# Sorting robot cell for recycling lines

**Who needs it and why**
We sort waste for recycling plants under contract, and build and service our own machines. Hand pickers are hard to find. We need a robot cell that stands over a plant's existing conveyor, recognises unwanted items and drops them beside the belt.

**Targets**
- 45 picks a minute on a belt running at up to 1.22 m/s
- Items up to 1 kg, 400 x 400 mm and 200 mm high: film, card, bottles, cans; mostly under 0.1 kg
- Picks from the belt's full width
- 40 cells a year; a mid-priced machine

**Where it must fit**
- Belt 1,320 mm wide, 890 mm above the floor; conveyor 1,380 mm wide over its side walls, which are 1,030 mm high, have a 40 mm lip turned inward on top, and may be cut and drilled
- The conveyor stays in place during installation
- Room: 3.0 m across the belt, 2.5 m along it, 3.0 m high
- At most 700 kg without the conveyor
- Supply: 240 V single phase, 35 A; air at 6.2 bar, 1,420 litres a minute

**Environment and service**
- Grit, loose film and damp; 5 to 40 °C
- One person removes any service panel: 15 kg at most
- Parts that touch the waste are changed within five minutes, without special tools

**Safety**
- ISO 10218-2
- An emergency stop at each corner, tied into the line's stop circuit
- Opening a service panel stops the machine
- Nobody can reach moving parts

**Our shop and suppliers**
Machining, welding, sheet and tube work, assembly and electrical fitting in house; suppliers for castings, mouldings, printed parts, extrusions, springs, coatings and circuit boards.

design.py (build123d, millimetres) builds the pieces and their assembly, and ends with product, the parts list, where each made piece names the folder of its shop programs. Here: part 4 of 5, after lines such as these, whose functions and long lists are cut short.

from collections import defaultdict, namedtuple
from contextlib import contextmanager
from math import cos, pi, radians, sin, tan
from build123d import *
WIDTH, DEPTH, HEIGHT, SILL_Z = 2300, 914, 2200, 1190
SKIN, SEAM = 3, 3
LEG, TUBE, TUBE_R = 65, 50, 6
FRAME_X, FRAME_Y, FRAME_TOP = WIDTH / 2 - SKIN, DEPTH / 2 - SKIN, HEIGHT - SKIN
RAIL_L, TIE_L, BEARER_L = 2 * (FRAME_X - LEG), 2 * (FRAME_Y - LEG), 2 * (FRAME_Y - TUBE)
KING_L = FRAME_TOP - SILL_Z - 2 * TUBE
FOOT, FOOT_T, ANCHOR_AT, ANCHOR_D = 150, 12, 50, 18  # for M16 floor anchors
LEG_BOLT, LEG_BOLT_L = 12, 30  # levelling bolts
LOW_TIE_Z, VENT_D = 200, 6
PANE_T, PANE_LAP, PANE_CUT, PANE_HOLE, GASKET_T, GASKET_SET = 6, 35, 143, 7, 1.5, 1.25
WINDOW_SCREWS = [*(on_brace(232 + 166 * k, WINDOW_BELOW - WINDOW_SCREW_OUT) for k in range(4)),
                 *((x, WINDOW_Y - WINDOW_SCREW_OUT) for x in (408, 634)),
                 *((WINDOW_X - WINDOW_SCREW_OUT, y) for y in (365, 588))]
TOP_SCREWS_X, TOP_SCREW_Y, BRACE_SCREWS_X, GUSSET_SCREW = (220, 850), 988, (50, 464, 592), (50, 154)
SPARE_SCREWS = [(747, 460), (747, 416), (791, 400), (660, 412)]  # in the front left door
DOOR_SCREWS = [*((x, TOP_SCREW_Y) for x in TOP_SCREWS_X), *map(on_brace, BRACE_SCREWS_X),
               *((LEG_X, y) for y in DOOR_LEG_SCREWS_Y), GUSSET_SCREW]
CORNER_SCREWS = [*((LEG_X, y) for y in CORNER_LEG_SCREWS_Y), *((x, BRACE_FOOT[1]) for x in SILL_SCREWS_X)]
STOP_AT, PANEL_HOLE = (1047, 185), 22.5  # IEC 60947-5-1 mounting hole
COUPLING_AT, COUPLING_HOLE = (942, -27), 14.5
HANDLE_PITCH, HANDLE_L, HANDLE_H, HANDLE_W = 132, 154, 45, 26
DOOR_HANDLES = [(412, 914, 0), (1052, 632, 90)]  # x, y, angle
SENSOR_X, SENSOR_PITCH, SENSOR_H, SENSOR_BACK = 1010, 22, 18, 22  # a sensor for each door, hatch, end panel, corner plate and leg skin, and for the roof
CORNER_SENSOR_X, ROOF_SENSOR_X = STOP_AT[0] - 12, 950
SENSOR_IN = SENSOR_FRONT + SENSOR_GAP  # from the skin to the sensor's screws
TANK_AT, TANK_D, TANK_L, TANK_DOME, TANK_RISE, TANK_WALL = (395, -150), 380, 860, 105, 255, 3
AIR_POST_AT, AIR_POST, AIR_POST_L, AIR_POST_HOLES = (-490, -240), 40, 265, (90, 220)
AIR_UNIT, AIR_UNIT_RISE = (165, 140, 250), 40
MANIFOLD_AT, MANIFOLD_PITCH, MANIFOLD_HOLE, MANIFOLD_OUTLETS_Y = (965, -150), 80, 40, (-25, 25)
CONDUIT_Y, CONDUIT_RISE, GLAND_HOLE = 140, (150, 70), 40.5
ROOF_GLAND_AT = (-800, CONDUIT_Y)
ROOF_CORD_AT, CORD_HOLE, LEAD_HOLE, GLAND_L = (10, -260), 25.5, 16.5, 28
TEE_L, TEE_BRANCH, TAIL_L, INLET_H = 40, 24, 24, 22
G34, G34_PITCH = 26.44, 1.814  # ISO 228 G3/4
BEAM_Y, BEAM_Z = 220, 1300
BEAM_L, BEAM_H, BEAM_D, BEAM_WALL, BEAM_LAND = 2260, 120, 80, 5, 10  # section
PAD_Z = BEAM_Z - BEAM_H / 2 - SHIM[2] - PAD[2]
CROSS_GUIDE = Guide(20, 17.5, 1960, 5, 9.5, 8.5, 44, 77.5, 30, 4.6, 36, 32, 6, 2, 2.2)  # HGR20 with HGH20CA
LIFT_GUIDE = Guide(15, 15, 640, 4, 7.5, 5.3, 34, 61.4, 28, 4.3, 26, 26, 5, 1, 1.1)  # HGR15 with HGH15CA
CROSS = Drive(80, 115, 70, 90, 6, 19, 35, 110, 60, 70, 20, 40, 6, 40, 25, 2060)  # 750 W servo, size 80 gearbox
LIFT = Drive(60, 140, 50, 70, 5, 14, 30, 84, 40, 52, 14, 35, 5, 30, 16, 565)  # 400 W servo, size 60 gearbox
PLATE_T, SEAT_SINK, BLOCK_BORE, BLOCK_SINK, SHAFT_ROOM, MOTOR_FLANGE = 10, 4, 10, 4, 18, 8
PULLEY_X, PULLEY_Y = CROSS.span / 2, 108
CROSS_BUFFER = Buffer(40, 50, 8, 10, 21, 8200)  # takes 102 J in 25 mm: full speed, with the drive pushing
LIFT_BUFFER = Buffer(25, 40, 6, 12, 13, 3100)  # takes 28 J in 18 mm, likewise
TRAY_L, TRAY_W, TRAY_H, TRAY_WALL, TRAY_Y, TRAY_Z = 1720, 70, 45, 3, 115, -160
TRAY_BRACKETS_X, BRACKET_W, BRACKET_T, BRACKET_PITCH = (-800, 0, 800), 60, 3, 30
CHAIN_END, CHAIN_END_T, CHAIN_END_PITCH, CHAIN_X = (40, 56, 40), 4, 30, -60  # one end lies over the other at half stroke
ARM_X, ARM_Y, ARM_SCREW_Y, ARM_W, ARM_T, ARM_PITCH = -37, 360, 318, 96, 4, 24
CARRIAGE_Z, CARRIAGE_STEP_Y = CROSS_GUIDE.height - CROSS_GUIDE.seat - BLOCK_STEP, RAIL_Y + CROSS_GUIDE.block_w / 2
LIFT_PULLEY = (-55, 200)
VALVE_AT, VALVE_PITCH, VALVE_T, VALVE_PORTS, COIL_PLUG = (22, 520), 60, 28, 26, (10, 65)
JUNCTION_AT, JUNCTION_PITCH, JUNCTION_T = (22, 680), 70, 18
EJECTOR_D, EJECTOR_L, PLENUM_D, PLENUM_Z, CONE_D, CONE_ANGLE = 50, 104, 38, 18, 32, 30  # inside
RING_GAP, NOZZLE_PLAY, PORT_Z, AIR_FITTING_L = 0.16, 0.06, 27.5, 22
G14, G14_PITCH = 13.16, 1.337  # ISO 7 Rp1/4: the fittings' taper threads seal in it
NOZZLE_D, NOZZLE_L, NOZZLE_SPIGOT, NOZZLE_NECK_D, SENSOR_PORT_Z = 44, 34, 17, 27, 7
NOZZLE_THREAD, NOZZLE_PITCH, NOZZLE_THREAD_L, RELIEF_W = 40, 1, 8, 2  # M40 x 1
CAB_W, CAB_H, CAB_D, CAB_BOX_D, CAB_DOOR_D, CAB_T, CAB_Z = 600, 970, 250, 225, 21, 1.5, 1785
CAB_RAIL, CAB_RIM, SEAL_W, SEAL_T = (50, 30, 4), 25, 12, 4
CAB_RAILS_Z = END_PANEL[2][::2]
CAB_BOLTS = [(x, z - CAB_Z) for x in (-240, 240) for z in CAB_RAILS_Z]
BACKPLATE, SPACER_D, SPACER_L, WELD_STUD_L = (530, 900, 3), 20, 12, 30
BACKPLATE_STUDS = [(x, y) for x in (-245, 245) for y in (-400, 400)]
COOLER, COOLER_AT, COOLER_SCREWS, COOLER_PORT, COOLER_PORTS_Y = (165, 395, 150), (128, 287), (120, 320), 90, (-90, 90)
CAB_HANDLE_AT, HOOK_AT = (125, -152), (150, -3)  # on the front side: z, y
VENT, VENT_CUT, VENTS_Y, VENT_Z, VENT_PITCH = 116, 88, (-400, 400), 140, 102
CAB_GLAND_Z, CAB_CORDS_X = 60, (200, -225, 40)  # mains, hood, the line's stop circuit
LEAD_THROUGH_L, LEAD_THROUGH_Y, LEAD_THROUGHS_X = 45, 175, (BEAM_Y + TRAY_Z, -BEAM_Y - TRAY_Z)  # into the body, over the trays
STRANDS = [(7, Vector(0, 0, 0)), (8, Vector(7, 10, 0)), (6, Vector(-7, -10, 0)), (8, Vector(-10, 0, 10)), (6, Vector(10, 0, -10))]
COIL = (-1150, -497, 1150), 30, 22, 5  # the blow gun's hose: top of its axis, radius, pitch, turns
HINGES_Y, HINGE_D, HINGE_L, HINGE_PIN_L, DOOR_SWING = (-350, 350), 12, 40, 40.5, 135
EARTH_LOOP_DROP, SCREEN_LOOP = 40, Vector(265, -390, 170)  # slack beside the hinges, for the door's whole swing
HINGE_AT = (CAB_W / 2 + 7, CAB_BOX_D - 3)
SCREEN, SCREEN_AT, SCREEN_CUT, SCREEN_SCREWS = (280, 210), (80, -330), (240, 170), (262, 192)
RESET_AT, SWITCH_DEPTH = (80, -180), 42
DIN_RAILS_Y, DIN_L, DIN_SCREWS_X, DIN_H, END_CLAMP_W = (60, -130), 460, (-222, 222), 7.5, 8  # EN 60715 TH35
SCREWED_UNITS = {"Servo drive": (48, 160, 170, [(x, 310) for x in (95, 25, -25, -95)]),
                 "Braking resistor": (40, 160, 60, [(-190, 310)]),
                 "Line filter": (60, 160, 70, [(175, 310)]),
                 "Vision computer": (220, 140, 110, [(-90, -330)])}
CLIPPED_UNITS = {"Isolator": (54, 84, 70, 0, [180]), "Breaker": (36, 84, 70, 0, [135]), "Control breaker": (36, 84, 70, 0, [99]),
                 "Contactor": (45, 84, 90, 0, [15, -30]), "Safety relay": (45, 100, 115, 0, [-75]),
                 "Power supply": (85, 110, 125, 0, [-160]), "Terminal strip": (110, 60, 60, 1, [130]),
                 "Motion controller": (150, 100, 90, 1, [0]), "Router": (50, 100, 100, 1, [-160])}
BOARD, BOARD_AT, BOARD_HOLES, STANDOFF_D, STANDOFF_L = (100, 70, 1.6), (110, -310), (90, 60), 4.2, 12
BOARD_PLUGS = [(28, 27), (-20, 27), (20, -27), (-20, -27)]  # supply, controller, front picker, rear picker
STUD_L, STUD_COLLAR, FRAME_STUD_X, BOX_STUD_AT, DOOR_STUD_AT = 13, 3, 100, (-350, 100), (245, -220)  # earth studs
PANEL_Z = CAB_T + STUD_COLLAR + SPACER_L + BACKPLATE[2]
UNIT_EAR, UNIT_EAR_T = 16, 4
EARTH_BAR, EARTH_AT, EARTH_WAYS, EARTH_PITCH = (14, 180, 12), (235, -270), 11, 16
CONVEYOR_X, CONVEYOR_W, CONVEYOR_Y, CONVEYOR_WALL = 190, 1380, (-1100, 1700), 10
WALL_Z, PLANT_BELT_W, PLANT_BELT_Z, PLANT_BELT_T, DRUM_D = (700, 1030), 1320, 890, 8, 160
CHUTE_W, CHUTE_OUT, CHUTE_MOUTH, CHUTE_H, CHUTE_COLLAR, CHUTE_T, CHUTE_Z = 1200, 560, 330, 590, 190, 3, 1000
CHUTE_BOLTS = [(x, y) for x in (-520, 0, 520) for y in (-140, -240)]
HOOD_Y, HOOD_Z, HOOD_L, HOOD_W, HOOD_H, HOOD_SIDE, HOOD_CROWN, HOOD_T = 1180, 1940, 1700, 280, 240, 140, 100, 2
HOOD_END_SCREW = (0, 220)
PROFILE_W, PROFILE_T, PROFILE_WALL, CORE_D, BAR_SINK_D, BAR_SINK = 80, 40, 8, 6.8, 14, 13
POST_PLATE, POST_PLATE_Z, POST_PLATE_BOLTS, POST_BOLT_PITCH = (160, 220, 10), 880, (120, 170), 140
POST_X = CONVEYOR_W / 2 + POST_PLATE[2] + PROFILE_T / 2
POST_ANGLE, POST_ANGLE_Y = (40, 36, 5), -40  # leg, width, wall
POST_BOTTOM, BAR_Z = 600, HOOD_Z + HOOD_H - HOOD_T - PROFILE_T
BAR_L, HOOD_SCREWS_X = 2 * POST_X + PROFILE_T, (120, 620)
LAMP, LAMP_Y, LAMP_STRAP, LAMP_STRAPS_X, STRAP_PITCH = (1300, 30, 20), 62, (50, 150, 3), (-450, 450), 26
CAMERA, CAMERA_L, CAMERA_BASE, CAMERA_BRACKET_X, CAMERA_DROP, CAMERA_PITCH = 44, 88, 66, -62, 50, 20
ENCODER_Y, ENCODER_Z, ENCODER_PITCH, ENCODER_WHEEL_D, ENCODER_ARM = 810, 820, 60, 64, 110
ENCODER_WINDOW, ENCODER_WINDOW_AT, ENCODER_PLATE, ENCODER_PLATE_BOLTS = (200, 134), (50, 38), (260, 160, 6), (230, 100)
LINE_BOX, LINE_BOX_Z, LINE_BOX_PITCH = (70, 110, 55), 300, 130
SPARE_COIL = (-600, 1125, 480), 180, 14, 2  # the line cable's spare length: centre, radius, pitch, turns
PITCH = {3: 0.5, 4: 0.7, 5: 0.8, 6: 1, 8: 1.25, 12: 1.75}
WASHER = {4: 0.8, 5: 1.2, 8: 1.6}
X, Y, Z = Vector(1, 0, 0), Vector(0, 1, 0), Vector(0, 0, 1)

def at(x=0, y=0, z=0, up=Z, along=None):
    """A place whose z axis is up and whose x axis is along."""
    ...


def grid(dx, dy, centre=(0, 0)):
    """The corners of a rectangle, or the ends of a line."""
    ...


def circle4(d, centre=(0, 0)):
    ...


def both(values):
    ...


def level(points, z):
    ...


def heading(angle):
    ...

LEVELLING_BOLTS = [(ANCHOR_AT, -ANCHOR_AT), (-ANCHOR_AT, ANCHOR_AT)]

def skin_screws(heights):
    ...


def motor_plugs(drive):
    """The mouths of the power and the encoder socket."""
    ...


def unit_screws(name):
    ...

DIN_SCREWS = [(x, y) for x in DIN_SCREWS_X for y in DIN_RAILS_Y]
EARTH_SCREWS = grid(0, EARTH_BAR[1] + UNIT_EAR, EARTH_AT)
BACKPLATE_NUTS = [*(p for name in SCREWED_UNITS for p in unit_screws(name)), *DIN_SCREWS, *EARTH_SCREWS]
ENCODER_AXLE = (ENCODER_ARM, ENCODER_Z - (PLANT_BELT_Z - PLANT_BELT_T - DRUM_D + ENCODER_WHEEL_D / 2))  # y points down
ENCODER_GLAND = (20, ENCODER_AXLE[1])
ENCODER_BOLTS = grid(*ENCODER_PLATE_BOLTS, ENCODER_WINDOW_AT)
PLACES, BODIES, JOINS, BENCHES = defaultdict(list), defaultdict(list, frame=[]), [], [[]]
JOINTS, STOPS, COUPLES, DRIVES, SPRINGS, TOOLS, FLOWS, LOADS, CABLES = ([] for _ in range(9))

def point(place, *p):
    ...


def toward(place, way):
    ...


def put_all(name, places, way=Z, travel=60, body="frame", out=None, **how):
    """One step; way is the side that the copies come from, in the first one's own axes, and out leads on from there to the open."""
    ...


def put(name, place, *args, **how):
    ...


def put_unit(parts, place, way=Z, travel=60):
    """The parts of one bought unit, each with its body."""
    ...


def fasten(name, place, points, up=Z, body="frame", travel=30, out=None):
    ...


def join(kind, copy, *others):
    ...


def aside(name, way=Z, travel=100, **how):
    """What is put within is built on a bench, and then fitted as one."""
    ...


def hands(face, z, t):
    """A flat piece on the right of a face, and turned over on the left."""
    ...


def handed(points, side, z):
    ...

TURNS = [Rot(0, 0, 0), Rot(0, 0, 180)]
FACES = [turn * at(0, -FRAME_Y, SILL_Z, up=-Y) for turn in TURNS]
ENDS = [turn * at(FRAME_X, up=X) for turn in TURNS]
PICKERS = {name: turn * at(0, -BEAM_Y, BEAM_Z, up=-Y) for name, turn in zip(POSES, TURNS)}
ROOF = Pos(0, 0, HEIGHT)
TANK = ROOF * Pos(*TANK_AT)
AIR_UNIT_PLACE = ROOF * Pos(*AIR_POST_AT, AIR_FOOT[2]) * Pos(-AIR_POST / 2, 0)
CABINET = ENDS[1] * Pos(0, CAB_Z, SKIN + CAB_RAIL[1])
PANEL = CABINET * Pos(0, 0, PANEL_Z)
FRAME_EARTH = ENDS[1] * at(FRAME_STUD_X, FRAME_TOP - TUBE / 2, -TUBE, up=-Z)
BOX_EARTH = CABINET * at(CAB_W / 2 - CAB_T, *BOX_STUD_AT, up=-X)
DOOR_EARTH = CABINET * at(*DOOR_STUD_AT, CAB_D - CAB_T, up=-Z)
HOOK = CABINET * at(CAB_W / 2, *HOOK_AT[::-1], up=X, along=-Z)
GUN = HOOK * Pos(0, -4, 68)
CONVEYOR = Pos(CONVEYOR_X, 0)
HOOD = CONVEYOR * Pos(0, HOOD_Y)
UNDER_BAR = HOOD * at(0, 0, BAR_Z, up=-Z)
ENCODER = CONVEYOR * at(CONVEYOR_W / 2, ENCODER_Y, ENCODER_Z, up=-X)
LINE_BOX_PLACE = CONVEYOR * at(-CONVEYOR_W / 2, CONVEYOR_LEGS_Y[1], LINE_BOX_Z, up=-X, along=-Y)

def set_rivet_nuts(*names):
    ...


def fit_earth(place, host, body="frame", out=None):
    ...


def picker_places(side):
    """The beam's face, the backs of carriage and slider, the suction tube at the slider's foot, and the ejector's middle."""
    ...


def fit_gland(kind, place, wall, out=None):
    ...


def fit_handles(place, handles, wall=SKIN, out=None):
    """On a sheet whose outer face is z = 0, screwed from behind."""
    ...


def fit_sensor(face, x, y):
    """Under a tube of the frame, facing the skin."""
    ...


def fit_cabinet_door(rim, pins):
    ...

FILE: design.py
def fit_cabinet():
    h, out = CAB_RAIL[1], -X * CAB_D
    put_all("Cabinet rail", [ENDS[1] * at(-FRAME_Y, z, SKIN + h / 2, up=X, along=Y) for z in CAB_RAILS_Z], Y)
    set_rivet_nuts("Cabinet rail")
    fasten("Button screw M8x25", ENDS[1], level(skin_screws(CAB_RAILS_Z), SKIN + CAB_RAIL[2]), travel=50)
    pins = [CABINET * at(HINGE_AT[0], y, HINGE_AT[1], up=Y) for y in HINGES_Y]
    with aside("cabinet", -X):
        box = put("Cabinet box", CABINET)
        rim = put("Cabinet rim", CABINET * Pos(0, 0, CAB_BOX_D))
        join("weld", box, rim, *put_all("Hinge pin", pins, X))  # TIG
        fit_earth(BOX_EARTH, box, out=out)
        for stud in fasten("Weld stud", CABINET, level(BACKPLATE_STUDS, CAB_T), travel=CAB_D):
            join("weld", stud, box)
        fit_gland("Conduit", CABINET * at(-CONDUIT_Y, CAB_H / 2, CAB_GLAND_Z, up=Y), CAB_T, out)
        for x in CAB_CORDS_X:
            fit_gland("Cord", CABINET * at(x, -CAB_H / 2, CAB_GLAND_Z, up=-Y), CAB_T, out)
        for y in VENTS_Y:
            vent = CABINET * at(-CAB_W / 2, y, VENT_Z, up=-X, along=Z)
            put("Vent", vent)
            put("Vent blank", vent * Pos(0, 0, -2 * CAB_T), -Z, out=out)
            fasten("Button screw M4x10", vent, level(grid(VENT_PITCH, 0), -2 * CAB_T), -Z, travel=45, out=out)
        cooler = CABINET * at(CAB_W / 2, *COOLER_AT[::-1], up=X, along=-Z)
        put("Cooler", cooler)
        fasten("Button screw M6x12", cooler, level(grid(*COOLER_SCREWS), -CAB_T), -Z, travel=45, out=out)
        fit_handles(CABINET * at(CAB_W / 2, *CAB_HANDLE_AT[::-1], up=X, along=-Z), [(0, 0, 0)], CAB_T, out)
    fasten("Washer M8", CABINET, level(CAB_BOLTS, CAB_T), travel=CAB_D)
    fasten("Button screw M8x20", CABINET, level(CAB_BOLTS, CAB_T + WASHER[8]), travel=CAB_D)
    fasten("Lead-through", CABINET, [(x, LEAD_THROUGH_Y, CAB_T) for x in LEAD_THROUGHS_X], travel=CAB_D + LEAD_THROUGH_L)
    fasten("Conduit gland nut", CABINET, [(x, LEAD_THROUGH_Y, -h - SKIN) for x in LEAD_THROUGHS_X], -Z)
    fasten("Spacer", CABINET, level(BACKPLATE_STUDS, CAB_T + STUD_COLLAR), travel=CAB_D)
    with aside("backplate", -X, CAB_D):
        plate = put("Backplate", PANEL * Pos(0, 0, -BACKPLATE[2]))
        for clinched in fasten("Clinch nut", PANEL, level(BACKPLATE_NUTS, -BACKPLATE[2]), -Z):
            join("press", clinched, plate)
        board = PANEL * Pos(*BOARD_AT, STANDOFF_L - BACKPLATE[2])
        for standoff in put_all("Standoff", [board * Pos(*p, -STANDOFF_L) for p in grid(*BOARD_HOLES)], -Z):
            join("press", standoff, plate)
        put("Valve board", board)
        fasten("Cap screw M3x8", board, level(grid(*BOARD_HOLES), BOARD[2]))
        rails = put_all("DIN rail", [PANEL * Pos(0, y) for y in DIN_RAILS_Y])
        put("Earth bar", PANEL * Pos(*EARTH_AT))
        fasten("Cap screw M5x10", PANEL, level(EARTH_SCREWS, UNIT_EAR_T))
        fasten("Button screw M5x8", PANEL, level(DIN_SCREWS, 1))
        for name, (*_, places) in SCREWED_UNITS.items():
            put_all(name, [PANEL * Pos(*p) for p in places], travel=200)
            fasten("Cap screw M5x10", PANEL, level(unit_screws(name), UNIT_EAR_T))
        sides = sorted((rail, x + s * w / 2, s) for w, _, _, rail, places in CLIPPED_UNITS.values() for x in places for s in (-1, 1))
        for rail, x, s in sides:
            if (rail, x, -s) not in sides:  # an end clamp stands wherever a unit has no neighbour
                join("clamp", put("End clamp", PANEL * Pos(x + s * END_CLAMP_W / 2, DIN_RAILS_Y[rail], DIN_H), X, DIN_L), rails[rail])
        for name, (*_, rail, places) in CLIPPED_UNITS.items():
            for x in places:
                join("snap", put(name, PANEL * Pos(x, DIN_RAILS_Y[rail], DIN_H), travel=200), rails[rail])
    fasten("Washer M8", PANEL, BACKPLATE_STUDS, travel=CAB_D)
    fasten("Lock nut M8", PANEL, level(BACKPLATE_STUDS, WASHER[8]), travel=CAB_D)
    fit_cabinet_door(rim, pins)
    hook = put("Gun hook", HOOK)
    join("magnet", hook, box)
    join("linked", put("Blow gun", GUN, path=[Z * 4, -Y * 40]), hook)


def fit_faces():
    for k, face in enumerate(FACES):
        outside = face * Pos(0, 0, SKIN)
        for hand, side in enumerate((1, -1)):
            front_left = (k, side) == (0, -1)
            fit_sensor(face, side * SENSOR_X, TUBE + KING_L)
            fit_sensor(face, side * CORNER_SENSOR_X, 0)
            with aside(f"corner {2 * k + hand + 1}", toward(face, Z)):
                put("Corner plate", hands(face, 0, SKIN)[hand])
                stop = outside * Pos(side * STOP_AT[0], STOP_AT[1])
                put("Stop guard", stop)
                put_unit({"Stop switch": "frame", "Stop button": "frame"}, stop * Pos(0, 0, 2), travel=80)
                fasten("Panel nut", stop, [(0, 0, -SKIN)], -Z, travel=50)
                if front_left:
                    fasten("Air coupling", face, handed([COUPLING_AT], side, SKIN))
                    fasten("Coupling nut", face, handed([COUPLING_AT], side, 0), -Z)
            fasten("Button screw M8x20", face, handed(CORNER_SCREWS, side, SKIN))
            with aside(f"door {2 * k + hand + 1}", toward(face, Z)):
                put("Front left door" if front_left else "Door", hands(face, 0, SKIN)[hand])
                if front_left:
                    fasten("Button screw M5x10", face, handed(SPARE_SCREWS, side, SKIN))
                    fasten("Lock nut M5", face, handed(SPARE_SCREWS, side, 0), -Z)
                put("Window gasket", hands(face, -GASKET_T, GASKET_T)[hand], Z * -side)
                put("Window", hands(face, -GASKET_SET - PANE_T, PANE_T)[hand], Z * -side)
                fasten("Button screw M5x20", face, handed(WINDOW_SCREWS, side, SKIN))
                fasten("Pane washer", face, handed(WINDOW_SCREWS, side, -GASKET_SET - PANE_T), -Z)
                fasten("Lock nut M5", face, handed(WINDOW_SCREWS, side, -GASKET_SET - PANE_T - WASHER[5]), -Z)
                fit_handles(outside, [(side * x, y, angle) for x, y, angle in DOOR_HANDLES])
            fasten("Button screw M8x20", face, handed(DOOR_SCREWS[:-1], side, SKIN))
            fasten("Button screw M8x12", face, handed([GUSSET_SCREW], side, SKIN))


def fit_on_site():
    for foot in PLACES["Foot"]:  # the robot is levelled on these, then packed and anchored
        fasten("Nut M12", foot, level(LEVELLING_BOLTS, FOOT_T))
        fasten("Hex screw M12x30", foot, level(LEVELLING_BOLTS, LEG_BOLT_L), travel=45)
    # The conveyor is the plant's and stands first: the robot is hoisted over it by four eye bolts. Its belt runs at up to 1.22 m/s
    with aside("conveyor", Y, 2000):
        put_unit({"Conveyor": "frame", "Conveyor belt": "frame"}, CONVEYOR)
        chute = CONVEYOR * at(-CONVEYOR_W / 2, 0, CHUTE_Z, up=-X, along=-Y)
        with aside("chute", -X):
            walls = put("Chute shell", chute), put("Chute slope", chute)
            join("weld", *walls)
            join("weld", put("Chute rim", chute * at(0, CHUTE_T, up=-Y), -Z), *walls)
        fasten("Button screw M8x12", chute, level(CHUTE_BOLTS, CHUTE_T))
    with aside("encoder", X):
        put("Encoder plate", ENCODER * Pos(0, 0, -ENCODER_PLATE[2]))
        fit_gland("Lead", ENCODER * at(*ENCODER_GLAND, -ENCODER_PLATE[2], up=-Z), ENCODER_PLATE[2])
        put_unit({"Belt encoder": "frame", "Encoder wheel": "frame"}, ENCODER)
        PLACES["Encoder wheel"][0] *= Pos(*ENCODER_AXLE)
        fasten("Button screw M6x12", ENCODER, level(grid(ENCODER_PITCH, 0), 6))
    fasten("Button screw M8x16", ENCODER, level(ENCODER_BOLTS, -ENCODER_PLATE[2]), -Z)
    put("Line box", LINE_BOX_PLACE)
    fasten("Button screw M6x12", LINE_BOX_PLACE, level(grid(0, LINE_BOX_PITCH), UNIT_EAR_T))
    for turn in TURNS:
        wall = HOOD * turn * at(CONVEYOR_W / 2, 0, POST_PLATE_Z, up=X)
        put("Post plate", wall)
        fasten("Button screw M8x20", wall, level(grid(*POST_PLATE_BOLTS), POST_PLATE[2]))
        put("Hood post", HOOD * turn * Pos(POST_X, 0, POST_BOTTOM), X)
        fasten("Washer M8", wall, level(grid(0, POST_BOLT_PITCH), POST_PLATE[2] + PROFILE_T))
        fasten("Cap screw M8x50", wall, level(grid(0, POST_BOLT_PITCH), POST_PLATE[2] + PROFILE_T + WASHER[8]), travel=60)
        leg, _, t = POST_ANGLE
        angle = wall * at(-PROFILE_W / 2, POST_ANGLE_Y, POST_PLATE[2], up=Y, along=-X)
        put("Slot nut", angle * at(0, leg / 2, up=X), -Y, POST_PLATE_Z - POST_BOTTOM)
        put("Post angle", angle, X)
        for p, way in ((Vector(t, leg / 2), X), (Vector(leg / 2, t), Y)):
            fasten("Washer M8", angle, [p], way)
            fasten("Button screw M8x16", angle, [p + way * WASHER[8]], way)
    put("Hood bar", HOOD * Pos(0, 0, BAR_Z + PROFILE_T / 2))
    fasten("Cap screw M8x50", HOOD, level(grid(2 * POST_X, PROFILE_W / 2), BAR_Z + PROFILE_T - BAR_SINK), travel=70)
    put_all("Lamp strap", [UNDER_BAR * Pos(x, 0) for x in LAMP_STRAPS_X])
    put("Camera bracket", UNDER_BAR * Pos(CAMERA_BRACKET_X, 0))
    fasten("Button screw M6x12", UNDER_BAR, [(*p, BRACKET_T) for x in (*LAMP_STRAPS_X, CAMERA_BRACKET_X) for p in grid(STRAP_PITCH, 0, (x, 0))])
    put("Camera", UNDER_BAR * Pos(0, 0, CAMERA_DROP), X)
    fasten("Button screw M4x8", UNDER_BAR, [(-CAMERA / 2 - BRACKET_T, y, CAMERA_DROP) for y in both([CAMERA_PITCH / 2])], -X)
    put_all("LED lamp", [UNDER_BAR * Pos(0, y, LAMP_STRAP[2]) for y in both([LAMP_Y])])
    fasten("Button screw M5x10", UNDER_BAR, [(x, y) for x in LAMP_STRAPS_X for y in both([LAMP_Y])], -Z)
    with aside("hood", Z, HOOD_H + 20):
        halves = [put("Hood half", HOOD * turn * Pos(0, 0, HOOD_Z), X) for turn in TURNS]
        join("weld", *halves)  # TIG, ground flush
        for turn, half in zip(TURNS, halves):
            join("weld", put("Hood end", HOOD * turn * at(HOOD_L / 2 - HOOD_T, 0, HOOD_Z, up=X)), half)
        for end in PLACES["Hood end"]:  # these shut the holes that the hood hangs by while it is coated
            fasten("Button screw M5x10", end, [(*HOOD_END_SCREW, HOOD_T)])
            fasten("Lock nut M5", end, [HOOD_END_SCREW], -Z, out=-Z * HOOD_H)
    fasten("Button screw M6x12", HOOD, [(x, 0, HOOD_Z + HOOD_H) for x in both(HOOD_SCREWS_X)])


# ================================================================ cables and hoses
# Fixed runs are tied to the frame's tubes and to the trays; the ties and the cord glands' sealing inserts are left off
DROP_X, DROP_Y, CEILING_Z = 975, 10, FRAME_TOP - TUBE - 15  # where bundles drop, clear of the lift motors; where they run under the roof bearers
CHAIN_D, CHAIN_RISE = 32, 21
AIR_LOOP_L, SENSOR_LOOP_L, LOOP_BOW = 450, 650, 100  # free lengths from carriage to head; a bow's greatest depth
ORANGE, RUBBER, GREY_LEAD, DATA_LEAD, BLUE_LEAD = "orange plastic", "black rubber", "grey plastic", "#1f8fa0 plastic", "#2a56d0 plastic"
EARTH_LEAD = "green and yellow plastic"


def run(points, d, body="frame"):
    """The way through these corners, each rounded to 3.5 diameters."""
    points = [Vector(p) for p in points]
    ways = [(b - a).normalized() for a, b in zip(points, points[1:])]
    stations = [[body, points[0], ways[0]]]
    for p, a, b in zip(points[1:], ways, ways[1:]):
        reach = 3.5 * d * tan(radians(a.get_angle(b)) / 2)
        stations += [[body, p - a * reach, a], [body, p + b * reach, b]] if reach > 0.5 else [[body, p, b]]
    return stations + [[body, points[-1], ways[-1]]]


def on(place, *points):
    return [point(place, p) for p in points]


def lay(d, finish, *stretches):
    """Each stretch is a list of corners on the frame, or a body and its corners."""
    stretches = [s if isinstance(s, tuple) else ("frame", s) for s in stretches]
    CABLES.append({"d": d, "finish": finish, "through": [station for body, points in stretches for station in run(points, d, body)]})


def lay_loop(d, finish, length, way, bodies, ports):
    """A free loop of that length between two ports that face the same way: straight out, round a bow, and straight back."""
    span = ports[1] - ports[0]
    half = (span - way * span.dot(way)) / 2
    bow = way * min(half.length, LOOP_BOW)
    straight, legs = length - pi * (half.length + bow.length) / 2, []
    for body, port, s in zip(bodies, ports, (1, -1)):
        centre = port + half * s + way * ((straight + s * span.dot(way)) / 2)
        bend = [[body, centre + bow * sin(a) - half * (s * cos(a)), (bow * (s * cos(a)) + half * sin(a)).normalized()] for a in (0, radians(30))]
        legs += [[body, port, way * s], *bend][::s]
    CABLES.append({"d": d, "finish": finish, "through": legs})


def terminal(name, k=0, end=-1, dx=0, z=30):
    """A point on the lower (-1) or upper (+1) face of a unit on the backplate."""
    if name in SCREWED_UNITS:
        _, h, _, places = SCREWED_UNITS[name]
        x, y = places[k]
    else:
        _, h, _, rail, places = CLIPPED_UNITS[name]
        x, y = places[k], DIN_RAILS_Y[rail]
    return Vector(x + dx, y + end * h / 2, z)


def earth_terminal(k, z):
    """A lead leaves its own terminal of the earth bar, counted from the top, and rises to z."""
    x, y = EARTH_AT[0], EARTH_AT[1] + (EARTH_WAYS // 2 - k) * EARTH_PITCH
    return [(x, y, EARTH_BAR[2]), (x, y, z)]


def wire_earth(inlet, cooler):
    x, top = EARTH_AT[0], 440
    lay(4, EARTH_LEAD, on(PANEL, *earth_terminal(0, 28), (x, inlet.Y - 90, 28), inlet - Y * 30, inlet))
    for k, unit in enumerate([("Line filter", 0), *(("Servo drive", n) for n in range(4))], 1):
        a = terminal(*unit, 1, 16, 28 + 6 * k)
        lay(4, EARTH_LEAD, on(PANEL, *earth_terminal(k, a.Z), (x, top, a.Z), (a.X, top, a.Z), a))
    a = terminal("Power supply", z=83)
    lay(4, EARTH_LEAD, on(PANEL, *earth_terminal(7, a.Z), (x, a.Y - 25, a.Z), a - Y * 25, a))
    lay(4, EARTH_LEAD, on(PANEL, *earth_terminal(8, cooler.Z), (x, cooler.Y, cooler.Z), cooler))
    box, door = point(BOX_EARTH, 0, 0, STUD_COLLAR + 1), point(DOOR_EARTH, 0, 0, STUD_COLLAR + 1)
    start, bend = on(PANEL, *earth_terminal(9, 130))
    low = bend - Z * EARTH_LOOP_DROP
    lay(4, EARTH_LEAD, [start, bend, low], ("cabinet door", [(door.X, door.Y, low.Z), door - Z * 6]))
    lay(4, EARTH_LEAD, [*on(PANEL, *earth_terminal(10, 30)), box + X * 40, box + X * 6])


def wire_cabinet():
    upper, middle, lower = LEAD_THROUGH_Y - 35, sum(DIN_RAILS_Y) / 2, -220  # the lanes between the rows

    def link(d, finish, lane, z, a, b):
        a, b = terminal(*a, z=z), terminal(*b, z=z)
        lay(d, finish, on(PANEL, a, (a.X, lane, z), (b.X, lane, z), b))

    gland_z = CAB_GLAND_Z - PANEL_Z
    inlet = terminal("Isolator", dx=20, z=gland_z)
    lay(15, GREY_LEAD, on(PANEL, (inlet.X, 8 - CAB_Z, 250), (inlet.X, 8 - CAB_Z, gland_z), inlet))  # mains, 3 x 6 mm2
    link(7, RUBBER, upper, 20, ("Isolator", 0, 1, -4), ("Breaker", 0, 1, -10))
    link(7, RUBBER, upper, 32, ("Isolator", 0, 1, 0), ("Control breaker", 0, 1, 0))
    a, b = terminal("Breaker", 0, -1, z=16), terminal("Line filter", dx=5, z=16)
    lay(7, RUBBER, on(PANEL, a, (a.X, middle, a.Z), (250, middle, a.Z), (250, LEAD_THROUGH_Y, a.Z), (b.X, LEAD_THROUGH_Y, a.Z), b))
    link(7, RUBBER, upper, 44, ("Line filter", 0, -1, -15), ("Contactor", 0, 1, 0))
    link(7, RUBBER, middle, 56, ("Contactor", 0, -1, 8), ("Contactor", 1, -1, -8))
    link(7, RUBBER, upper, 56, ("Contactor", 1, 1, 0), ("Servo drive", 0, -1, 18))
    for k in range(3):  # from drive to drive: mains with the shared DC link; safe torque off with 24 V; field bus
        link(7, RUBBER, 430, 100 + 10 * k, ("Servo drive", k, 1, 0), ("Servo drive", k + 1, 1, 0))
        link(5, GREY_LEAD, 420, 70, ("Servo drive", k, 1, -7), ("Servo drive", k + 1, 1, 7))
        link(5, DATA_LEAD, 420, 150, ("Servo drive", k, 1, -7), ("Servo drive", k + 1, 1, 7))
    link(5, RUBBER, 425, 20, ("Servo drive", 3, 1, 0), ("Braking resistor", 0, 1, 0))
    link(5, GREY_LEAD, upper, 95, ("Safety relay", 0, 1, 12), ("Servo drive", 3, -1, -15))  # safe torque off, and 24 V for the brakes
    link(6, RUBBER, middle, 32, ("Control breaker", 0, -1, -8), ("Power supply", 0, -1, -25))
    link(6, BLUE_LEAD, middle, 20, ("Power supply", 0, -1, 25), ("Terminal strip", 0, 1, -45))
    for lane, unit, dx in ((middle + 12, ("Safety relay", 0, -1, -12), -30), (middle, ("Router", 0, 1, 0), -15), (middle - 12, ("Motion controller", 0, 1, 50), 0)):
        link(4, BLUE_LEAD, lane, 44, ("Terminal strip", 0, 1, dx), unit)
    for k in range(2):
        link(4, BLUE_LEAD, middle, 68 + 8 * k, ("Safety relay", 0, -1, 0), ("Contactor", k, -1, 0))
    link(6, BLUE_LEAD, lower, 20, ("Terminal strip", 0, -1, -45), ("Vision computer", 0, 1, 95))
    link(5, DATA_LEAD, lower, 60, ("Router", 0, -1, 0), ("Vision computer", 0, 1, 0))
    link(5, DATA_LEAD, lower, 72, ("Router", 0, -1, 12), ("Motion controller", 0, -1, -40))
    a, b = terminal("Motion controller", 0, 1, -30, 76), terminal("Servo drive", 2, z=150)
    lay(5, DATA_LEAD, on(PANEL, a, (a.X, middle - 20, a.Z), (b.X, middle - 20, b.Z), b))  # field bus
    a = terminal("Control breaker", 0, -1, 8, 56)
    port = Vector(CAB_W / 2 + 20, COOLER_AT[1] + COOLER_PORTS_Y[0], 110)
    lay(6, RUBBER, on(PANEL, a, (a.X, middle, a.Z), (a.X, middle, port.Z), (260, middle, port.Z), (260, port.Y, port.Z), port))  # cooler
    wire_earth(inlet, port + Z * 10)
    link(4, BLUE_LEAD, middle - 25, 60, ("Safety relay", 0, -1, -18), ("Motion controller", 0, 1, -60))  # stop signal
    a, button = terminal("Safety relay", dx=12, z=101), Vector(*RESET_AT, CAB_D - SWITCH_DEPTH)
    lay(4, BLUE_LEAD, on(PANEL, a, a - Y * 18, (a.X, a.Y - 18, 170), (260, a.Y - 18, 170), (260, -80, 170)),
        ("cabinet door", on(CABINET, button + Vector(160, 0, -16), button - Z * 16, button)))  # reset
    board_z = STANDOFF_L - BACKPLATE[2] + BOARD[2]
    for (x, y), a in zip(BOARD_PLUGS, (terminal("Terminal strip", dx=10, z=44), terminal("Motion controller", dx=68, z=44))):
        x, y = BOARD_AT[0] + x, BOARD_AT[1] + y
        lay(5, BLUE_LEAD, on(PANEL, a, a - Y * 20, (x, y + 40, a.Z), (x, y, a.Z), (x, y, board_z)))
    a, edge = terminal("Vision computer", dx=90, z=90), SCREEN_AT[0] + SCREEN_CUT[0] / 2 - 1
    lay(6, RUBBER, on(PANEL, a, (a.X, -440, a.Z), *((SCREEN_LOOP.X, -440, z) for z in (a.Z, SCREEN_LOOP.Z)), SCREEN_LOOP),
        ("cabinet door", on(CABINET, (edge + 30, SCREEN_AT[1], CAB_D - 28), (edge, SCREEN_AT[1], CAB_D - 28))))  # touch screen
    return gland_z, board_z


def wire_picker(side, k, board_z):
    beam, carriage, _, _, ejector = picker_places(side)
    car, plunger = f"{side} carriage", f"{side} plunger"
    mouth = point(PANEL, LEAD_THROUGHS_X[k], LEAD_THROUGH_Y, 0)
    drop, chain_y, chain_z = point(beam, -DROP_X, 0, DROP_Y - BEAM_Y), ARM_Y + CHAIN_RISE, TRAY_Z - CARRIAGE_Z
    inside = Vector(-DROP_X, mouth.Y, mouth.Z)
    across = ([inside, Vector(inside.X, inside.Y, CEILING_Z), Vector(drop.X, drop.Y, CEILING_Z)] if drop.X > 0
              else [inside - X * 130, Vector(drop.X, drop.Y, inside.Z)])
    in_tray = on(beam, *((x, TRAY_Y + TRAY_WALL + CHAIN_RISE, z) for x, z in
                         ((-DROP_X, DROP_Y - BEAM_Y), (-TRAY_L / 2 - 20, TRAY_Z), (CHAIN_X + CHAIN_END[0] / 2, TRAY_Z))))
    on_arm, loop_x = point(carriage, CHAIN_X + CHAIN_END[0] / 2, chain_y, chain_z), CHAIN_X - 55
    along = toward(beam, X) * CHAIN_END[0]
    # A closed energy chain lies in the tray and rolls up to the arm on a radius of 120. It is 1350 long; with the buffer
    # squeezed the stroke takes 1265. Drawn as a round core between its ends
    lay(CHAIN_D, PLASTIC, [in_tray[-1] - along, in_tray[-1]], (car, [on_arm, on_arm - along]))

    def from_cabinet(start, z, strand):
        return [*start, point(PANEL, LEAD_THROUGHS_X[k], LEAD_THROUGH_Y, z) + strand, *(p + strand for p in across)]

    for n, finish in enumerate((ORANGE, DATA_LEAD)):  # motor and brake; encoder
        z = 110 + 25 * n
        plug = point(beam * Pos(-PULLEY_X, PULLEY_Y, -BEAM_D - PLATE_T - CROSS.box_l), motor_plugs(CROSS)[n])
        d, strand = STRANDS[3 + n]
        lay(d, finish, from_cabinet(on(PANEL, terminal("Servo drive", 2 * k, dx=-20, z=z)), z, strand)
            + [Vector(drop.X, drop.Y, plug.Z + 330) + strand, plug + Z * 260 - along / 2, plug + Z * 80 - along / 2, plug + Z * 30, plug])
        x, y, w = Vector(*LIFT_PULLEY, -LIFT.box_l) + motor_plugs(LIFT)[n]
        d, strand = STRANDS[1 + n]
        lay(d, finish, from_cabinet(on(PANEL, terminal("Servo drive", 2 * k + 1, dx=20, z=z)), z, strand) + [p + strand for p in in_tray],
            (car, [on_arm + strand, point(carriage, loop_x, chain_y, chain_z) + Y * strand.Y, *on(carriage, (loop_x, y + 45, w), (x, y + 45, w), (x, y, w))]))
    x, y, _ = Vector(BOARD_AT) + BOARD_PLUGS[2 + k]
    start, strand = on(PANEL, (x, y, board_z), (x, y, 160)), Z * 10
    lay(STRANDS[0][0], GREY_LEAD, from_cabinet(start, 160, STRANDS[0][1]) + [p + strand for p in in_tray],  # valve and sensors
        (car, [on_arm + strand, point(carriage, loop_x + 8, chain_y, chain_z) + strand,
               *on(carriage, (loop_x + 8, JUNCTION_AT[1], chain_z), (*JUNCTION_AT, -80), (*JUNCTION_AT, -JUNCTION_T - 8))]))
    outlet, back = point(ROOF, MANIFOLD_AT[0], MANIFOLD_AT[1] + MANIFOLD_OUTLETS_Y[k], -SKIN - 57), along * 0.5
    top = Vector(drop.X, drop.Y, FRAME_TOP - TUBE - 7) + back
    overhead = [top - Z * 260] if drop.X > 0 else [Vector(outlet.X - 250, top.Y, top.Z), top]
    lay(12, BLUE_LEAD, [outlet, outlet - Z * 60, *overhead, in_tray[0] + back - Z * 8, *(p - Z * 8 for p in in_tray[1:])],  # air
        (car, [on_arm - Z * 8, *on(carriage, (loop_x - 10, chain_y - 8, chain_z), (loop_x - 10, VALVE_AT[1], chain_z + 20), (*VALVE_AT, -90), (*VALVE_AT, -VALVE_T - 16))]))
    x, y = JUNCTION_AT
    for s, rise in ((-1, 54), (1, 64)):  # to the valve's coils
        port, plug = (x, y + 20 * s), (x + COIL_PLUG[0], VALVE_AT[1] - s * COIL_PLUG[1])
        lay(5, GREY_LEAD, (car, on(carriage, (*port, -JUNCTION_T - 8), (*port, -rise), (plug[0], port[1] - 50, -rise), (*plug, -rise), (*plug, -VALVE_T - 6))))
    # The polyurethane tubes to the ring nozzles and the sensors' leads loop round the carriage's edge, with slack for lift and cup spring together.
    for s in (-1, 1):
        valve = point(carriage, VALVE_AT[0] - 38, VALVE_AT[1] + s * VALVE_PORTS / 2, -VALVE_T / 2)
        fitting = point(ejector, -EJECTOR_D / 2 - AIR_FITTING_L, 0, s * PORT_Z)
        lay_loop(10, BLUE_LEAD, AIR_LOOP_L, toward(carriage, -X), (car, plunger), (valve, fitting))
        socket = point(carriage, JUNCTION_AT[0] - 23, JUNCTION_AT[1] + s * 10, -JUNCTION_T / 2)
        sensor = point(ejector, -NOZZLE_D / 2 - AIR_FITTING_L, 0, s * (EJECTOR_L / 2 + SENSOR_PORT_Z))
        lay_loop(4, GREY_LEAD, SENSOR_LOOP_L, toward(carriage, -X), (car, plunger), (socket, sensor))

def wire_body(gland_z):
    """The conduit over the roof, the stop loop and the air lines."""
    start, end = point(CABINET, -CONDUIT_Y, CAB_H / 2 + GLAND_L, CAB_GLAND_Z), point(ROOF, *ROOF_GLAND_AT, GLAND_L)
    arch = [start + Z * CONDUIT_RISE[0], end + Z * CONDUIT_RISE[1]]
    lay(24, RUBBER, [start, *arch, end])
    sensor_y, sensor_z, stop_y, stop_z = FRAME_Y - SENSOR_IN - SENSOR_BACK, FRAME_TOP - TUBE - SENSOR_H / 2, DEPTH / 2 - 40, SILL_Z + STOP_AT[1]
    inside_y, under_roof = FRAME_Y - LEG - 4, FRAME_TOP - TUBE - 8
    coil = point(ROOF, MANIFOLD_AT[0] + 50, MANIFOLD_AT[1] + 16, -SKIN - 24)

    def through_conduit(d, finish, shift, source, rest):
        within = [[body, p + shift, way] for body, p, way in run([start, *arch, end], 24)[1:-1]]
        last = run([end + shift, Vector(end.X, end.Y, rest[0][2]) + shift, *rest], d)
        CABLES.append({"d": d, "finish": finish, "through": run([*source[:-1], source[-1] + shift, start + shift], d) + within + last})

    leads = [[(8 - SENSOR_X, end.Y - 7, sensor_z), (8 - SENSOR_X, -sensor_y, sensor_z)],
             [(coil.X - 150, end.Y, under_roof), (coil.X, end.Y, coil.Z), coil],
             [(8 - SENSOR_X, end.Y + 7, sensor_z), (8 - SENSOR_X, sensor_y, sensor_z)]]
    for k, rest in enumerate(leads, -1):
        a = terminal("Safety relay", 0, 1, 10 * k - 5, gland_z)
        through_conduit(6, GREY_LEAD, Y * (7 * k), on(PANEL, a, a + Y * 15, (-CONDUIT_Y, LEAD_THROUGH_Y, gland_z)), rest)
    stud = point(FRAME_EARTH, 0, 0, STUD_COLLAR + 1) - Z * 6
    through_conduit(4, EARTH_LEAD, (Z - X) * 6, on(PANEL, *earth_terminal(6, 64), (EARTH_AT[0], 448, 64), (-CONDUIT_Y, 448, gland_z)), [tuple(stud - Z * 40), stud])
    end_x, hatch_z, sill_z = FRAME_X - SENSOR_IN - SENSOR_BACK, PAD_Z - TUBE - SENSOR_H / 2, SILL_Z + TUBE / 2
    corner_z, leg_skin_z = SILL_Z - SENSOR_H / 2, LOW_TIE_Z - TUBE / 2 - SENSOR_H / 2
    for turn in TURNS:
        for s in (-1, 1):
            x, leg = s * (SENSOR_X + 8), s * (RAIL_L / 2 + 15)
            lay(6, GREY_LEAD, on(turn, (x, -sensor_y, sensor_z), (x, -inside_y, sensor_z), (leg, -inside_y, sensor_z), (leg, -inside_y, stop_z),
                                 (s * (STOP_AT[0] + 4), -inside_y, stop_z), (s * (STOP_AT[0] + 4), -stop_y, stop_z)))
        # From a stop button by way of the sensors of corner, hatch and next corner to the other stop button
        x, y, port = STOP_AT[0] - 4, -inside_y - 8, CORNER_SENSOR_X - 8
        for s in (-1, 1):
            lay(6, GREY_LEAD, on(turn, (s * x, -stop_y, stop_z), (s * x, -inside_y, stop_z), (s * x, -inside_y, corner_z), (s * x, -sensor_y, corner_z)))
        lay(6, GREY_LEAD, on(turn, (port, -sensor_y, corner_z), (port, -inside_y, corner_z), (end_x - 25, y + 60, hatch_z), (end_x - 25, -8, hatch_z), (end_x, -8, hatch_z)))
        # The leg skin's sensor is looped in at the hatch's, by one lead that runs out and back
        lay(4, GREY_LEAD, on(turn, (end_x, 0, hatch_z), (end_x - 17, 0, hatch_z), (end_x - 17, 0, leg_skin_z), (end_x, 0, leg_skin_z)))
        lay(6, GREY_LEAD, on(turn, (end_x, 8, hatch_z), (end_x - 33, 8, hatch_z), (end_x - 33, y + 70, hatch_z), (x - 70, y, sill_z),
                             (70 - x, y, sill_z), (-port, 10 - inside_y, corner_z), (-port, -sensor_y, corner_z)))
    for s in (-1, 1):  # from face to face by way of the end panel's sensor
        lay(6, GREY_LEAD, [(SENSOR_X - 8, s * sensor_y, sensor_z), (SENSOR_X - 8, s * 8, sensor_z), (end_x, s * 8, sensor_z)])
    roof_y, low = FRAME_Y - TUBE - SENSOR_H / 2, sensor_z - 40  # the roof's sensor is looped in at a rear door's
    lay(4, GREY_LEAD, [(SENSOR_X, sensor_y, sensor_z), (SENSOR_X, inside_y, sensor_z), (SENSOR_X, inside_y, low),
                       (ROOF_SENSOR_X, roof_y, low), (ROOF_SENSOR_X, roof_y, FRAME_TOP - SENSOR_IN - SENSOR_BACK)])

    tails = on(TANK, *((s * (TANK_L / 2 + 14 + length), 0, TANK_RISE) for s, length in ((-1, TEE_L), (1, TAIL_L))))
    inlet, outlet = point(ROOF, *MANIFOLD_AT, INLET_H - SKIN + TAIL_L), point(AIR_UNIT_PLACE, 1 - AIR_UNIT[0] / 4, AIR_UNIT[1] / 2 - 14, AIR_POST_HOLES[1])
    lay(26, RUBBER, [tails[1], (inlet.X, inlet.Y, tails[1].Z), inlet])
    bend, rise = outlet + Y * 52, tails[0] - X * 52
    lay(14, BLUE_LEAD, [outlet, bend, (bend.X, bend.Y, HEIGHT + 16), (rise.X, rise.Y, HEIGHT + 16), rise, tails[0]])
    tee, gland, coupling = tails[0] + X * (TEE_L / 2) - Y * TEE_BRANCH, point(ROOF, *ROOF_CORD_AT, 0), point(FACES[0], -COUPLING_AT[0], COUPLING_AT[1], SKIN)
    behind = TUBE - FRAME_Y + 6
    lay(10, BLUE_LEAD, [tee, tee - Y * 70, gland + Z * 70, (gland.X, gland.Y, under_roof + 15), (gland.X, behind, under_roof + 15),
                       (gland.X, behind, coupling.Z + 35), (coupling.X + 150, behind, coupling.Z + 35), (coupling.X, behind, coupling.Z), coupling + Y * 16])
    grip, socket = point(GUN, 24, -240, 0), coupling - Y * 21 - Z * 115
    centre, r, pitch, turns = COIL
    coils = [["frame", Vector(centre) + heading(a) * r - Z * (pitch * a / 360), (heading(a + 90) * (2 * pi * r) - Z * pitch).normalized()]
             for a in range(180, 360 * turns + 271, 90)]
    CABLES.append({"d": 8, "finish": BLUE_LEAD, "through": [["frame", grip, -Z], ["frame", coils[0][1] + Vector(-20, 60, 110), -Z], *coils,
                                                           *run([socket - Z * 32 - X * 70, socket - Z * 32, socket], 8)]})


def wire_hood(gland_z):
    """Out of the cabinet's floor, along the conveyor's side and up the left post."""
    gland = point(CABINET, CAB_CORDS_X[1], -CAB_H / 2, CAB_GLAND_Z)
    wall_x, post_x, low = CONVEYOR_X - CONVEYOR_W / 2 - 30, CONVEYOR_X - POST_X, WALL_Z[0] - 20
    beside = [Vector(gland.X, gland.Y, low), Vector(gland.X, CHUTE_W / 2 + 20, low), Vector(wall_x, CHUTE_W / 2 + 20, low)]
    riser, lamp_z = HOOD_Y - PROFILE_W / 2 - 12, LAMP_STRAP[2] + LAMP[2] / 2
    camera, lamp = point(UNDER_BAR, CAMERA / 2 + 12, 0, CAMERA_DROP - 10), point(UNDER_BAR, -LAMP[0] / 2, LAMP_Y, lamp_z)
    encoder = on(ENCODER, (ENCODER_GLAND[0], ENCODER_Z - low + 7, -70), (*ENCODER_GLAND, -70), (*ENCODER_GLAND, 24), (ENCODER_ARM - 20, ENCODER_AXLE[1], 24))
    leads = [(terminal("Router", dx=-15, z=30), Vector(3, -3, 7), [(post_x + 3, riser, low + 7), (post_x + 3, riser, camera.Z), (camera.X + 30, riser, camera.Z), camera + X * 30, camera]),
             (terminal("Terminal strip", dx=-30, z=40), Vector(-4, 0, 0), [(post_x - 4, lamp.Y, low), (post_x - 4, lamp.Y, lamp.Z), lamp]),
             (terminal("Motion controller", dx=-65, z=50), Vector(3, 4, -7), [(wall_x, encoder[0].Y, low - 7), *encoder])]
    for a, shift, rest in leads:
        x = CAB_CORDS_X[1] - shift.Y
        lay(6, RUBBER, [*on(PANEL, a, (a.X, -232, a.Z), (x, -232, a.Z)), gland + shift + Z * 60, *(p + shift for p in beside), *rest])
    lay(6, RUBBER, on(UNDER_BAR, *((LAMP[0] / 2 + out, y, lamp_z) for out, y in ((0, LAMP_Y), (30, LAMP_Y), (30, -LAMP_Y), (0, -LAMP_Y)))))


def wire_line(gland_z):
    """From the safety relay to the line box, with its spare length hung in a coil."""
    a, x = terminal("Safety relay", dx=-18, z=92), CAB_CORDS_X[2]
    gland, box = point(CABINET, x, -CAB_H / 2, CAB_GLAND_Z), point(LINE_BOX_PLACE, 0, LINE_BOX[1] / 2, LINE_BOX[2] / 2)
    centre, r, pitch, turns = SPARE_COIL
    coil = at(*centre, up=-X, along=Z)
    coils = [["frame", point(coil, heading(angle) * r - Z * (pitch * angle / 360)), toward(coil, heading(angle + 90))] for angle in range(0, 360 * turns + 1, 45)]
    first, last = coils[0][1], coils[-1][1]
    beside = [(gland.X, gland.Y, first.Z), (gland.X, CHUTE_W / 2 + 20, first.Z), (first.X, CHUTE_W / 2 + 20, first.Z)]
    through = [*run([*on(PANEL, a, (a.X, -205, a.Z), (x, -205, a.Z), (x, -400, gland_z)), *beside, first], 10), *coils[1:-1],
               *run([last, last + Y * 180, box + Z * 180, box], 10)]
    CABLES.append({"d": 10, "finish": GREY_LEAD, "through": through})


def lay_cables():
    gland_z, board_z = wire_cabinet()
    for k, side in enumerate(PICKERS):
        wire_picker(side, k, board_z)
    wire_body(gland_z)
    wire_hood(gland_z)
    wire_line(gland_z)


# ================================================================ bill of pieces
STEEL, ALU, SHEET_ALU, PROFILE_ALU = "mild steel S235", "aluminium 6061-T6", "aluminium 5052-H32", "aluminium 6063-T6"
BLUE, GREY, GREEN, BLACK = "#12306a paint", "#a9a89c paint", "#2f9a5c paint", "black paint"
BRIGHT, ZINC, PLASTIC = "aluminium", "zinc steel", "black plastic"
CROSS_MOTOR = "servo motor 240 V 750 W, 2.4 N m, 3000 rpm, absolute encoder, IP65"
LIFT_MOTOR = "servo motor 240 V 400 W, 1.27 N m, 3000 rpm, absolute encoder, brake, IP65"
CROSS_GEARBOX = "planetary gearbox size 80, 3:1, with clamp hub and taper-roller output bearings for 4000 N radial"
LIFT_GEARBOX = "planetary gearbox size 60, 3:1, with clamp hub and taper-roller output bearings for 2800 N radial"
CROSS_RAIL, LIFT_RAIL = "linear guide: rail HGR20 x 1960 with blocks HGH20CA", "linear guide: rail HGR15 x 640 with blocks HGH15CA"
STOP, PANEL_PC = "emergency stop button, 40 mm head, two contacts, 24 V", "touch screen 12 inch, 24 V 12 W"
LATCH, WHEEL_ENCODER = "quarter-turn latch M22", "measuring wheel encoder on a sprung arm, 24 V"
RESET = "reset push button 22 mm, 24 V"
SORTING_LINE = "slider-bed belt conveyor, 1320 wide: 2.8 m of the plant's sorting line"


def made(name, material, finish, **more):
    return name, {"folder": name.lower().replace(" ", "_"), "material": material, "finish": finish, **more}


def bought(name, sold_as, finish=None, grams=None, **more):
    return name, {"bought": sold_as, **{key: value for key, value in (("finish", finish), ("grams", grams)) if value}, **more}


def tapped(points, d, depth, way=Z, pitch=None):
    return [{"male": False, "d": d, "pitch": pitch or PITCH[d], "from": Vector(p), "to": Vector(p) + way * depth} for p in points]


def male(d, pitch, length):
    return [{"male": True, "d": d, "pitch": pitch, "from": [0, 0, 0], "to": [0, 0, -length]}]


def buffer_thread(size):
    return male(size.stud, PITCH[size.stud], size.stud_l)


def gearbox_threads(drive):
    return tapped(circle4(drive.box_circle), drive.screw, 12, -Z) + tapped(level(circle4(drive.circle), -drive.box_l), drive.screw, 15)


def block_threads(guide):
    return tapped(level(grid(guide.along, guide.across), guide.height), guide.screw, guide.thread, -Z)


TANK_THREADS = [t for way, reach in ((X, TANK_L / 2 + 14), (Z, TANK_D / 2 + 12)) for s in (-1, 1)
                for t in tapped([Z * TANK_RISE + way * (s * reach)], G34, 14, way * -s, G34_PITCH)]
EJECTOR_THREADS = [*(t for s in (-1, 1) for t in tapped([(0, 0, s * EJECTOR_L / 2)], NOZZLE_THREAD, NOZZLE_THREAD_L, Z * -s, NOZZLE_PITCH)),
                   *tapped([(-EJECTOR_D / 2, 0, z) for z in both([PORT_Z])], G14, 6, X, G14_PITCH)]
PIECES = dict([
    made("Foot", STEEL, BLUE),
    made("Leg right", STEEL, BLUE),
    made("Leg left", STEEL, BLUE),
    made("Leg cap", STEEL, BLUE),
    made("Sill", STEEL, BLUE),
    made("Top rail", STEEL, BLUE),
    made("King post", STEEL, BLUE),
    made("Brace", STEEL, BLUE),
    made("Gusset", STEEL, BLUE),
    made("End tie", STEEL, BLUE),
    made("Beam pad", STEEL, BLUE),
    made("Roof bearer", STEEL, BLUE),
    made("Corner plate", STEEL, BLUE),
    made("Door", SHEET_ALU, BLUE),
    made("Front left door", SHEET_ALU, BLUE),
    made("Roof", SHEET_ALU, BLUE),
    made("Leg skin", SHEET_ALU, BLUE),
    made("Hatch", SHEET_ALU, BLUE),
    made("End panel", SHEET_ALU, BLUE),
    made("Cabinet panel", SHEET_ALU, BLUE),
    made("Hood half", SHEET_ALU, BLUE),
    made("Hood end", SHEET_ALU, BLUE),
    made("Window", "PC", "clear"),
    made("Window gasket", "rubber EPDM", "black rubber"),
    made("Air post", STEEL, GREY),
    made("Air post foot", STEEL, GREY),
    made("Beam", PROFILE_ALU, BRIGHT),
    made("Tray", PROFILE_ALU, BRIGHT),
    made("Mast", PROFILE_ALU, BRIGHT),
    made("Hood post", PROFILE_ALU, BRIGHT),
    made("Hood bar", PROFILE_ALU, BRIGHT),
    made("Drive plate", ALU, BRIGHT),
    made("Idler plate", ALU, BRIGHT),
    made("Tensioner", ALU, BRIGHT),
    made("Cross stop", ALU, BRIGHT),
    made("Lift stop", ALU, BRIGHT),
    made("Striker", ALU, BRIGHT),
    made("Carriage plate", ALU, BRIGHT),
    made("Belt bracket", ALU, BRIGHT),
    made("Cross belt clamp", ALU, BRIGHT),
    made("Lift belt clamp", ALU, BRIGHT),
    made("Slider plate", ALU, BRIGHT),
    made("Belt anchor", ALU, BRIGHT),
    made("Tube guide", ALU, BRIGHT),
    made("Ring nozzle", ALU, BRIGHT, threads=male(NOZZLE_THREAD, NOZZLE_PITCH, NOZZLE_THREAD_L)),
    made("Cup fitting", ALU, BRIGHT),
    made("Spacer", ALU, BRIGHT),
    made("Ejector body", ALU, "black anodised aluminium", threads=EJECTOR_THREADS),
    made("Suction tube", ALU, "dark grey anodised aluminium"),
    made("Idler axle", "stainless steel 303", "stainless steel"),
    made("Beam shim", "stainless steel 304", "stainless steel"),
    made("Shaft cap", STEEL, ZINC),
    made("Tray bracket", STEEL, ZINC),
    made("Post plate", STEEL, ZINC),
    made("Encoder plate", STEEL, ZINC),
    made("Lamp strap", STEEL, ZINC),
    made("Camera bracket", STEEL, ZINC),
    made("Chain arm", SHEET_ALU, BRIGHT),
    made("Cup spring", "spring steel", "blackened steel"),
    made("Cup screen", "PA12", "white plastic"),
    made("Exhaust elbow", "PA12", "white plastic"),
    made("Spring seat", "acetal (POM)", PLASTIC),
    made("Cross nip guard", "PA12", "white plastic"),
    made("Lift nip guard", "PA12", "white plastic"),
    made("Cabinet rail", STEEL, "black paint"),
    made("Cabinet box", "steel DC01", GREY),
    made("Cabinet rim", "steel DC01", GREY),
    made("Cabinet door", "steel DC01", GREY),
    made("Backplate", "galvanised steel DX51D", ZINC),
    made("Vent blank", "galvanised steel DX51D", ZINC),
    made("Valve board", "FR4", "green plastic"),
    made("Chute shell", STEEL, GREEN),
    made("Chute slope", STEEL, GREEN),
    made("Chute rim", STEEL, GREEN),
    bought("Cross motor", CROSS_MOTOR, BLACK, 2100, material=ALU),
    bought("Cross motor rotor", CROSS_MOTOR, "steel", 600),
    bought("Cross gearbox", CROSS_GEARBOX, "blackened steel", 1900, threads=gearbox_threads(CROSS)),
    bought("Cross gearbox output", CROSS_GEARBOX, "steel", 500, threads=tapped([(0, 0, CROSS.out_l)], CROSS.screw, 15, -Z)),
    bought("Cross gearbox input", CROSS_GEARBOX, "steel", 200),
    bought("Cross pulley", "timing pulley HTD 5M, 40 teeth, keyed bore 20", BRIGHT, 260),
    bought("Cross idler", "flanged toothed idler HTD 5M, 40 teeth, with seat for two 6001", BRIGHT, 200, material=ALU),
    bought("Cross belt", "open steel-cord polyurethane timing belt HTD 5M-25, 4320 long", "black rubber", 470),
    bought("Cross key", "parallel key DIN 6885 A 6 x 6 x 22", "steel", 6),
    bought("Cross rail", CROSS_RAIL, "steel", 4300),
    bought("Cross rail cap", "cap C5 for a guide rail", PLASTIC, 0.2, material="acetal (POM)"),
    bought("Cross block", CROSS_RAIL, "steel", 300, threads=block_threads(CROSS_GUIDE)),
    bought("Cross buffer", "cellular urethane buffer 40 x 50, M8 stud", "black rubber", 55, threads=buffer_thread(CROSS_BUFFER)),
    bought("Lift motor", LIFT_MOTOR, BLACK, 1400, material=ALU),
    bought("Lift motor rotor", LIFT_MOTOR, "steel", 300),
    bought("Lift gearbox", LIFT_GEARBOX, "blackened steel", 950, threads=gearbox_threads(LIFT)),
    bought("Lift gearbox output", LIFT_GEARBOX, "steel", 220, threads=tapped([(0, 0, LIFT.out_l)], LIFT.screw, 15, -Z)),
    bought("Lift gearbox input", LIFT_GEARBOX, "steel", 80),
    bought("Lift pulley", "timing pulley HTD 5M, 30 teeth, keyed bore 14", BRIGHT, 110),
    bought("Lift idler", "flanged toothed idler HTD 5M, 30 teeth, with seat for two 6001", BRIGHT, 65, material=ALU),
    bought("Lift belt", "open steel-cord polyurethane timing belt HTD 5M-16, 1280 long", "black rubber", 90),
    bought("Lift key", "parallel key DIN 6885 A 5 x 5 x 22", "steel", 4),
    bought("Lift rail", LIFT_RAIL, "steel", 930),
    bought("Lift rail cap", "cap C4 for a guide rail", PLASTIC, 0.1, material="acetal (POM)"),
    bought("Lift block", LIFT_RAIL, "steel", 180, threads=block_threads(LIFT_GUIDE)),
    bought("Lift buffer", "cellular urethane buffer 25 x 40, M6 stud", "black rubber", 20, threads=buffer_thread(LIFT_BUFFER)),
    bought("Bearing outer ring", "BEARING 6001"),
    bought("Bearing inner ring", "BEARING 6001"),
    bought("Circlip", "circlip DIN 472 28 x 1.2", "blackened steel", 2, flexible=True),
    bought("Dowel", "ISO2338 6x20"),
    bought("Chain end", "end bracket for a closed energy chain 35 x 45", PLASTIC, 30),
    bought("Picker valve", "5/3 solenoid valve G3/8, 24 V 2 W, with push-in fittings", BRIGHT, 420),
    bought("Junction box", "M12 sensor and actuator distributor, 24 V", PLASTIC, 80),
    bought("Bush", "polymer plain bush ISO 3547 30 x 34 x 15", "yellow plastic", 6, material="acetal (POM)"),
    bought("Cushion", "urethane ring 29 x 42 x 8, 60 Shore A", "black rubber", 7, material="TPU"),
    bought("Support washer", "support washer DIN 988 30 x 42 x 2.5", "steel", 13),
    bought("Tube circlip", "circlip DIN 471 30 x 1.5", "blackened steel", 3.5, material="spring steel"),
    bought("O-ring", "ORING 35x1.5"),
    bought("Filter bag", "needle-felt filter and silencer bag 60 x 180 for an air conveyor", "dark grey felt", 30, material="felt"),
    bought("Hose neck", "soft polyurethane suction hose 30 x 38", "black rubber", 87, material="TPU"),
    bought("Hose clip", "worm-drive hose clip DIN 3017 25-40", "stainless steel", 15),
    bought("Ferrule", "crimp ferrule for a 38 mm hose", "stainless steel", 18),
    bought("Suction cup", "polyurethane bellows suction cup, 80 mm lip", "blue rubber", 34, material="TPU"),
    bought("Air fitting", "push-in fitting R1/4 with sealant, for 10 mm tube", "brass", 22, threads=male(G14, G14_PITCH, 6)),
    bought("Pressure sensor", "pressure sensor -1 to 1 bar, M5, 24 V", "stainless steel", 8, threads=male(5, PITCH[5], 5)),
    bought("Handle", "polyamide bow handle, 132 centres, M6 inserts", PLASTIC, 90, threads=tapped(grid(HANDLE_PITCH, 0), 6, 12)),
    bought("Stop switch", STOP, PLASTIC, 45, threads=male(22, 1.5, 16)),
    bought("Stop button", STOP, "#d8382a plastic", 15),
    bought("Stop guard", "shroud for a 22 mm stop button", "light grey plastic", 70),
    bought("Reset switch", RESET, PLASTIC, 30, threads=male(22, 1.5, 16)),
    bought("Reset button", RESET, "blue plastic", 4),
    bought("Panel nut", "panel nut M22 x 1.5", ZINC, 8, threads=tapped([(0, 0)], 22, 5, pitch=1.5)),
    bought("Door sensor", "inductive safety sensor, flush, range 8 mm on steel, two channels, 24 V", "yellow plastic", 60),
    bought("Air tank", "certified air receiver 85 l, 11 bar", "#85837b paint", 29000, material=STEEL, threads=TANK_THREADS),
    bought("Hose tail", "swivel hose tail G3/4, crimped into its 19 mm hose", "brass", 95, threads=male(G34, G34_PITCH, 12)),
    bought("Tank tee", "tee G3/4 with push-in sockets 14 and 10", "brass", 150, threads=male(G34, G34_PITCH, 12)),
    bought("Relief valve", "relief valve G3/4, 10 bar", "brass", 210, threads=male(G34, G34_PITCH, 12)),
    bought("Drain cock", "drain cock G3/4", "brass", 130, threads=male(G34, G34_PITCH, 12)),
    bought("Air unit", "air preparation unit G3/4: lockable shut-off, separator, filter, regulator 6.2 bar", GREY, 5500, material=ALU, threads=tapped([(0, 0, z) for z in AIR_POST_HOLES], 6, 14, -X)),
    bought("Dump valve", "safety dump valve G3/4 with manifold, 24 V 4 W", BRIGHT, 950, threads=tapped(grid(0, MANIFOLD_PITCH), 6, 12, -Z) + tapped([(0, 0, INLET_H)], G34, 14, -Z, G34_PITCH)),
    bought("Air coupling", "bulkhead elbow M14 x 1.5 with quick coupling", "brass", 260, threads=male(14, 1.5, 16)),
    bought("Coupling nut", "bulkhead nut M14 x 1.5", "brass", 7, threads=tapped([(0, 0)], 14, 5, pitch=1.5)),
    bought("Gun hook", "pot magnet 68 with peg", "white paint", 220),
    bought("Blow gun", "air blow gun", "#2440a8 plastic", 140),
    bought("Cooler", "enclosure air conditioner 240 V 350 W, with condensate evaporator", "#c9c6b8 paint", 11000, material=STEEL, threads=tapped(grid(*COOLER_SCREWS), 6, 14)),
    bought("Vent", "filter grille 116 x 116", "light grey plastic", 110, threads=tapped(grid(VENT_PITCH, 0), 4, 10)),
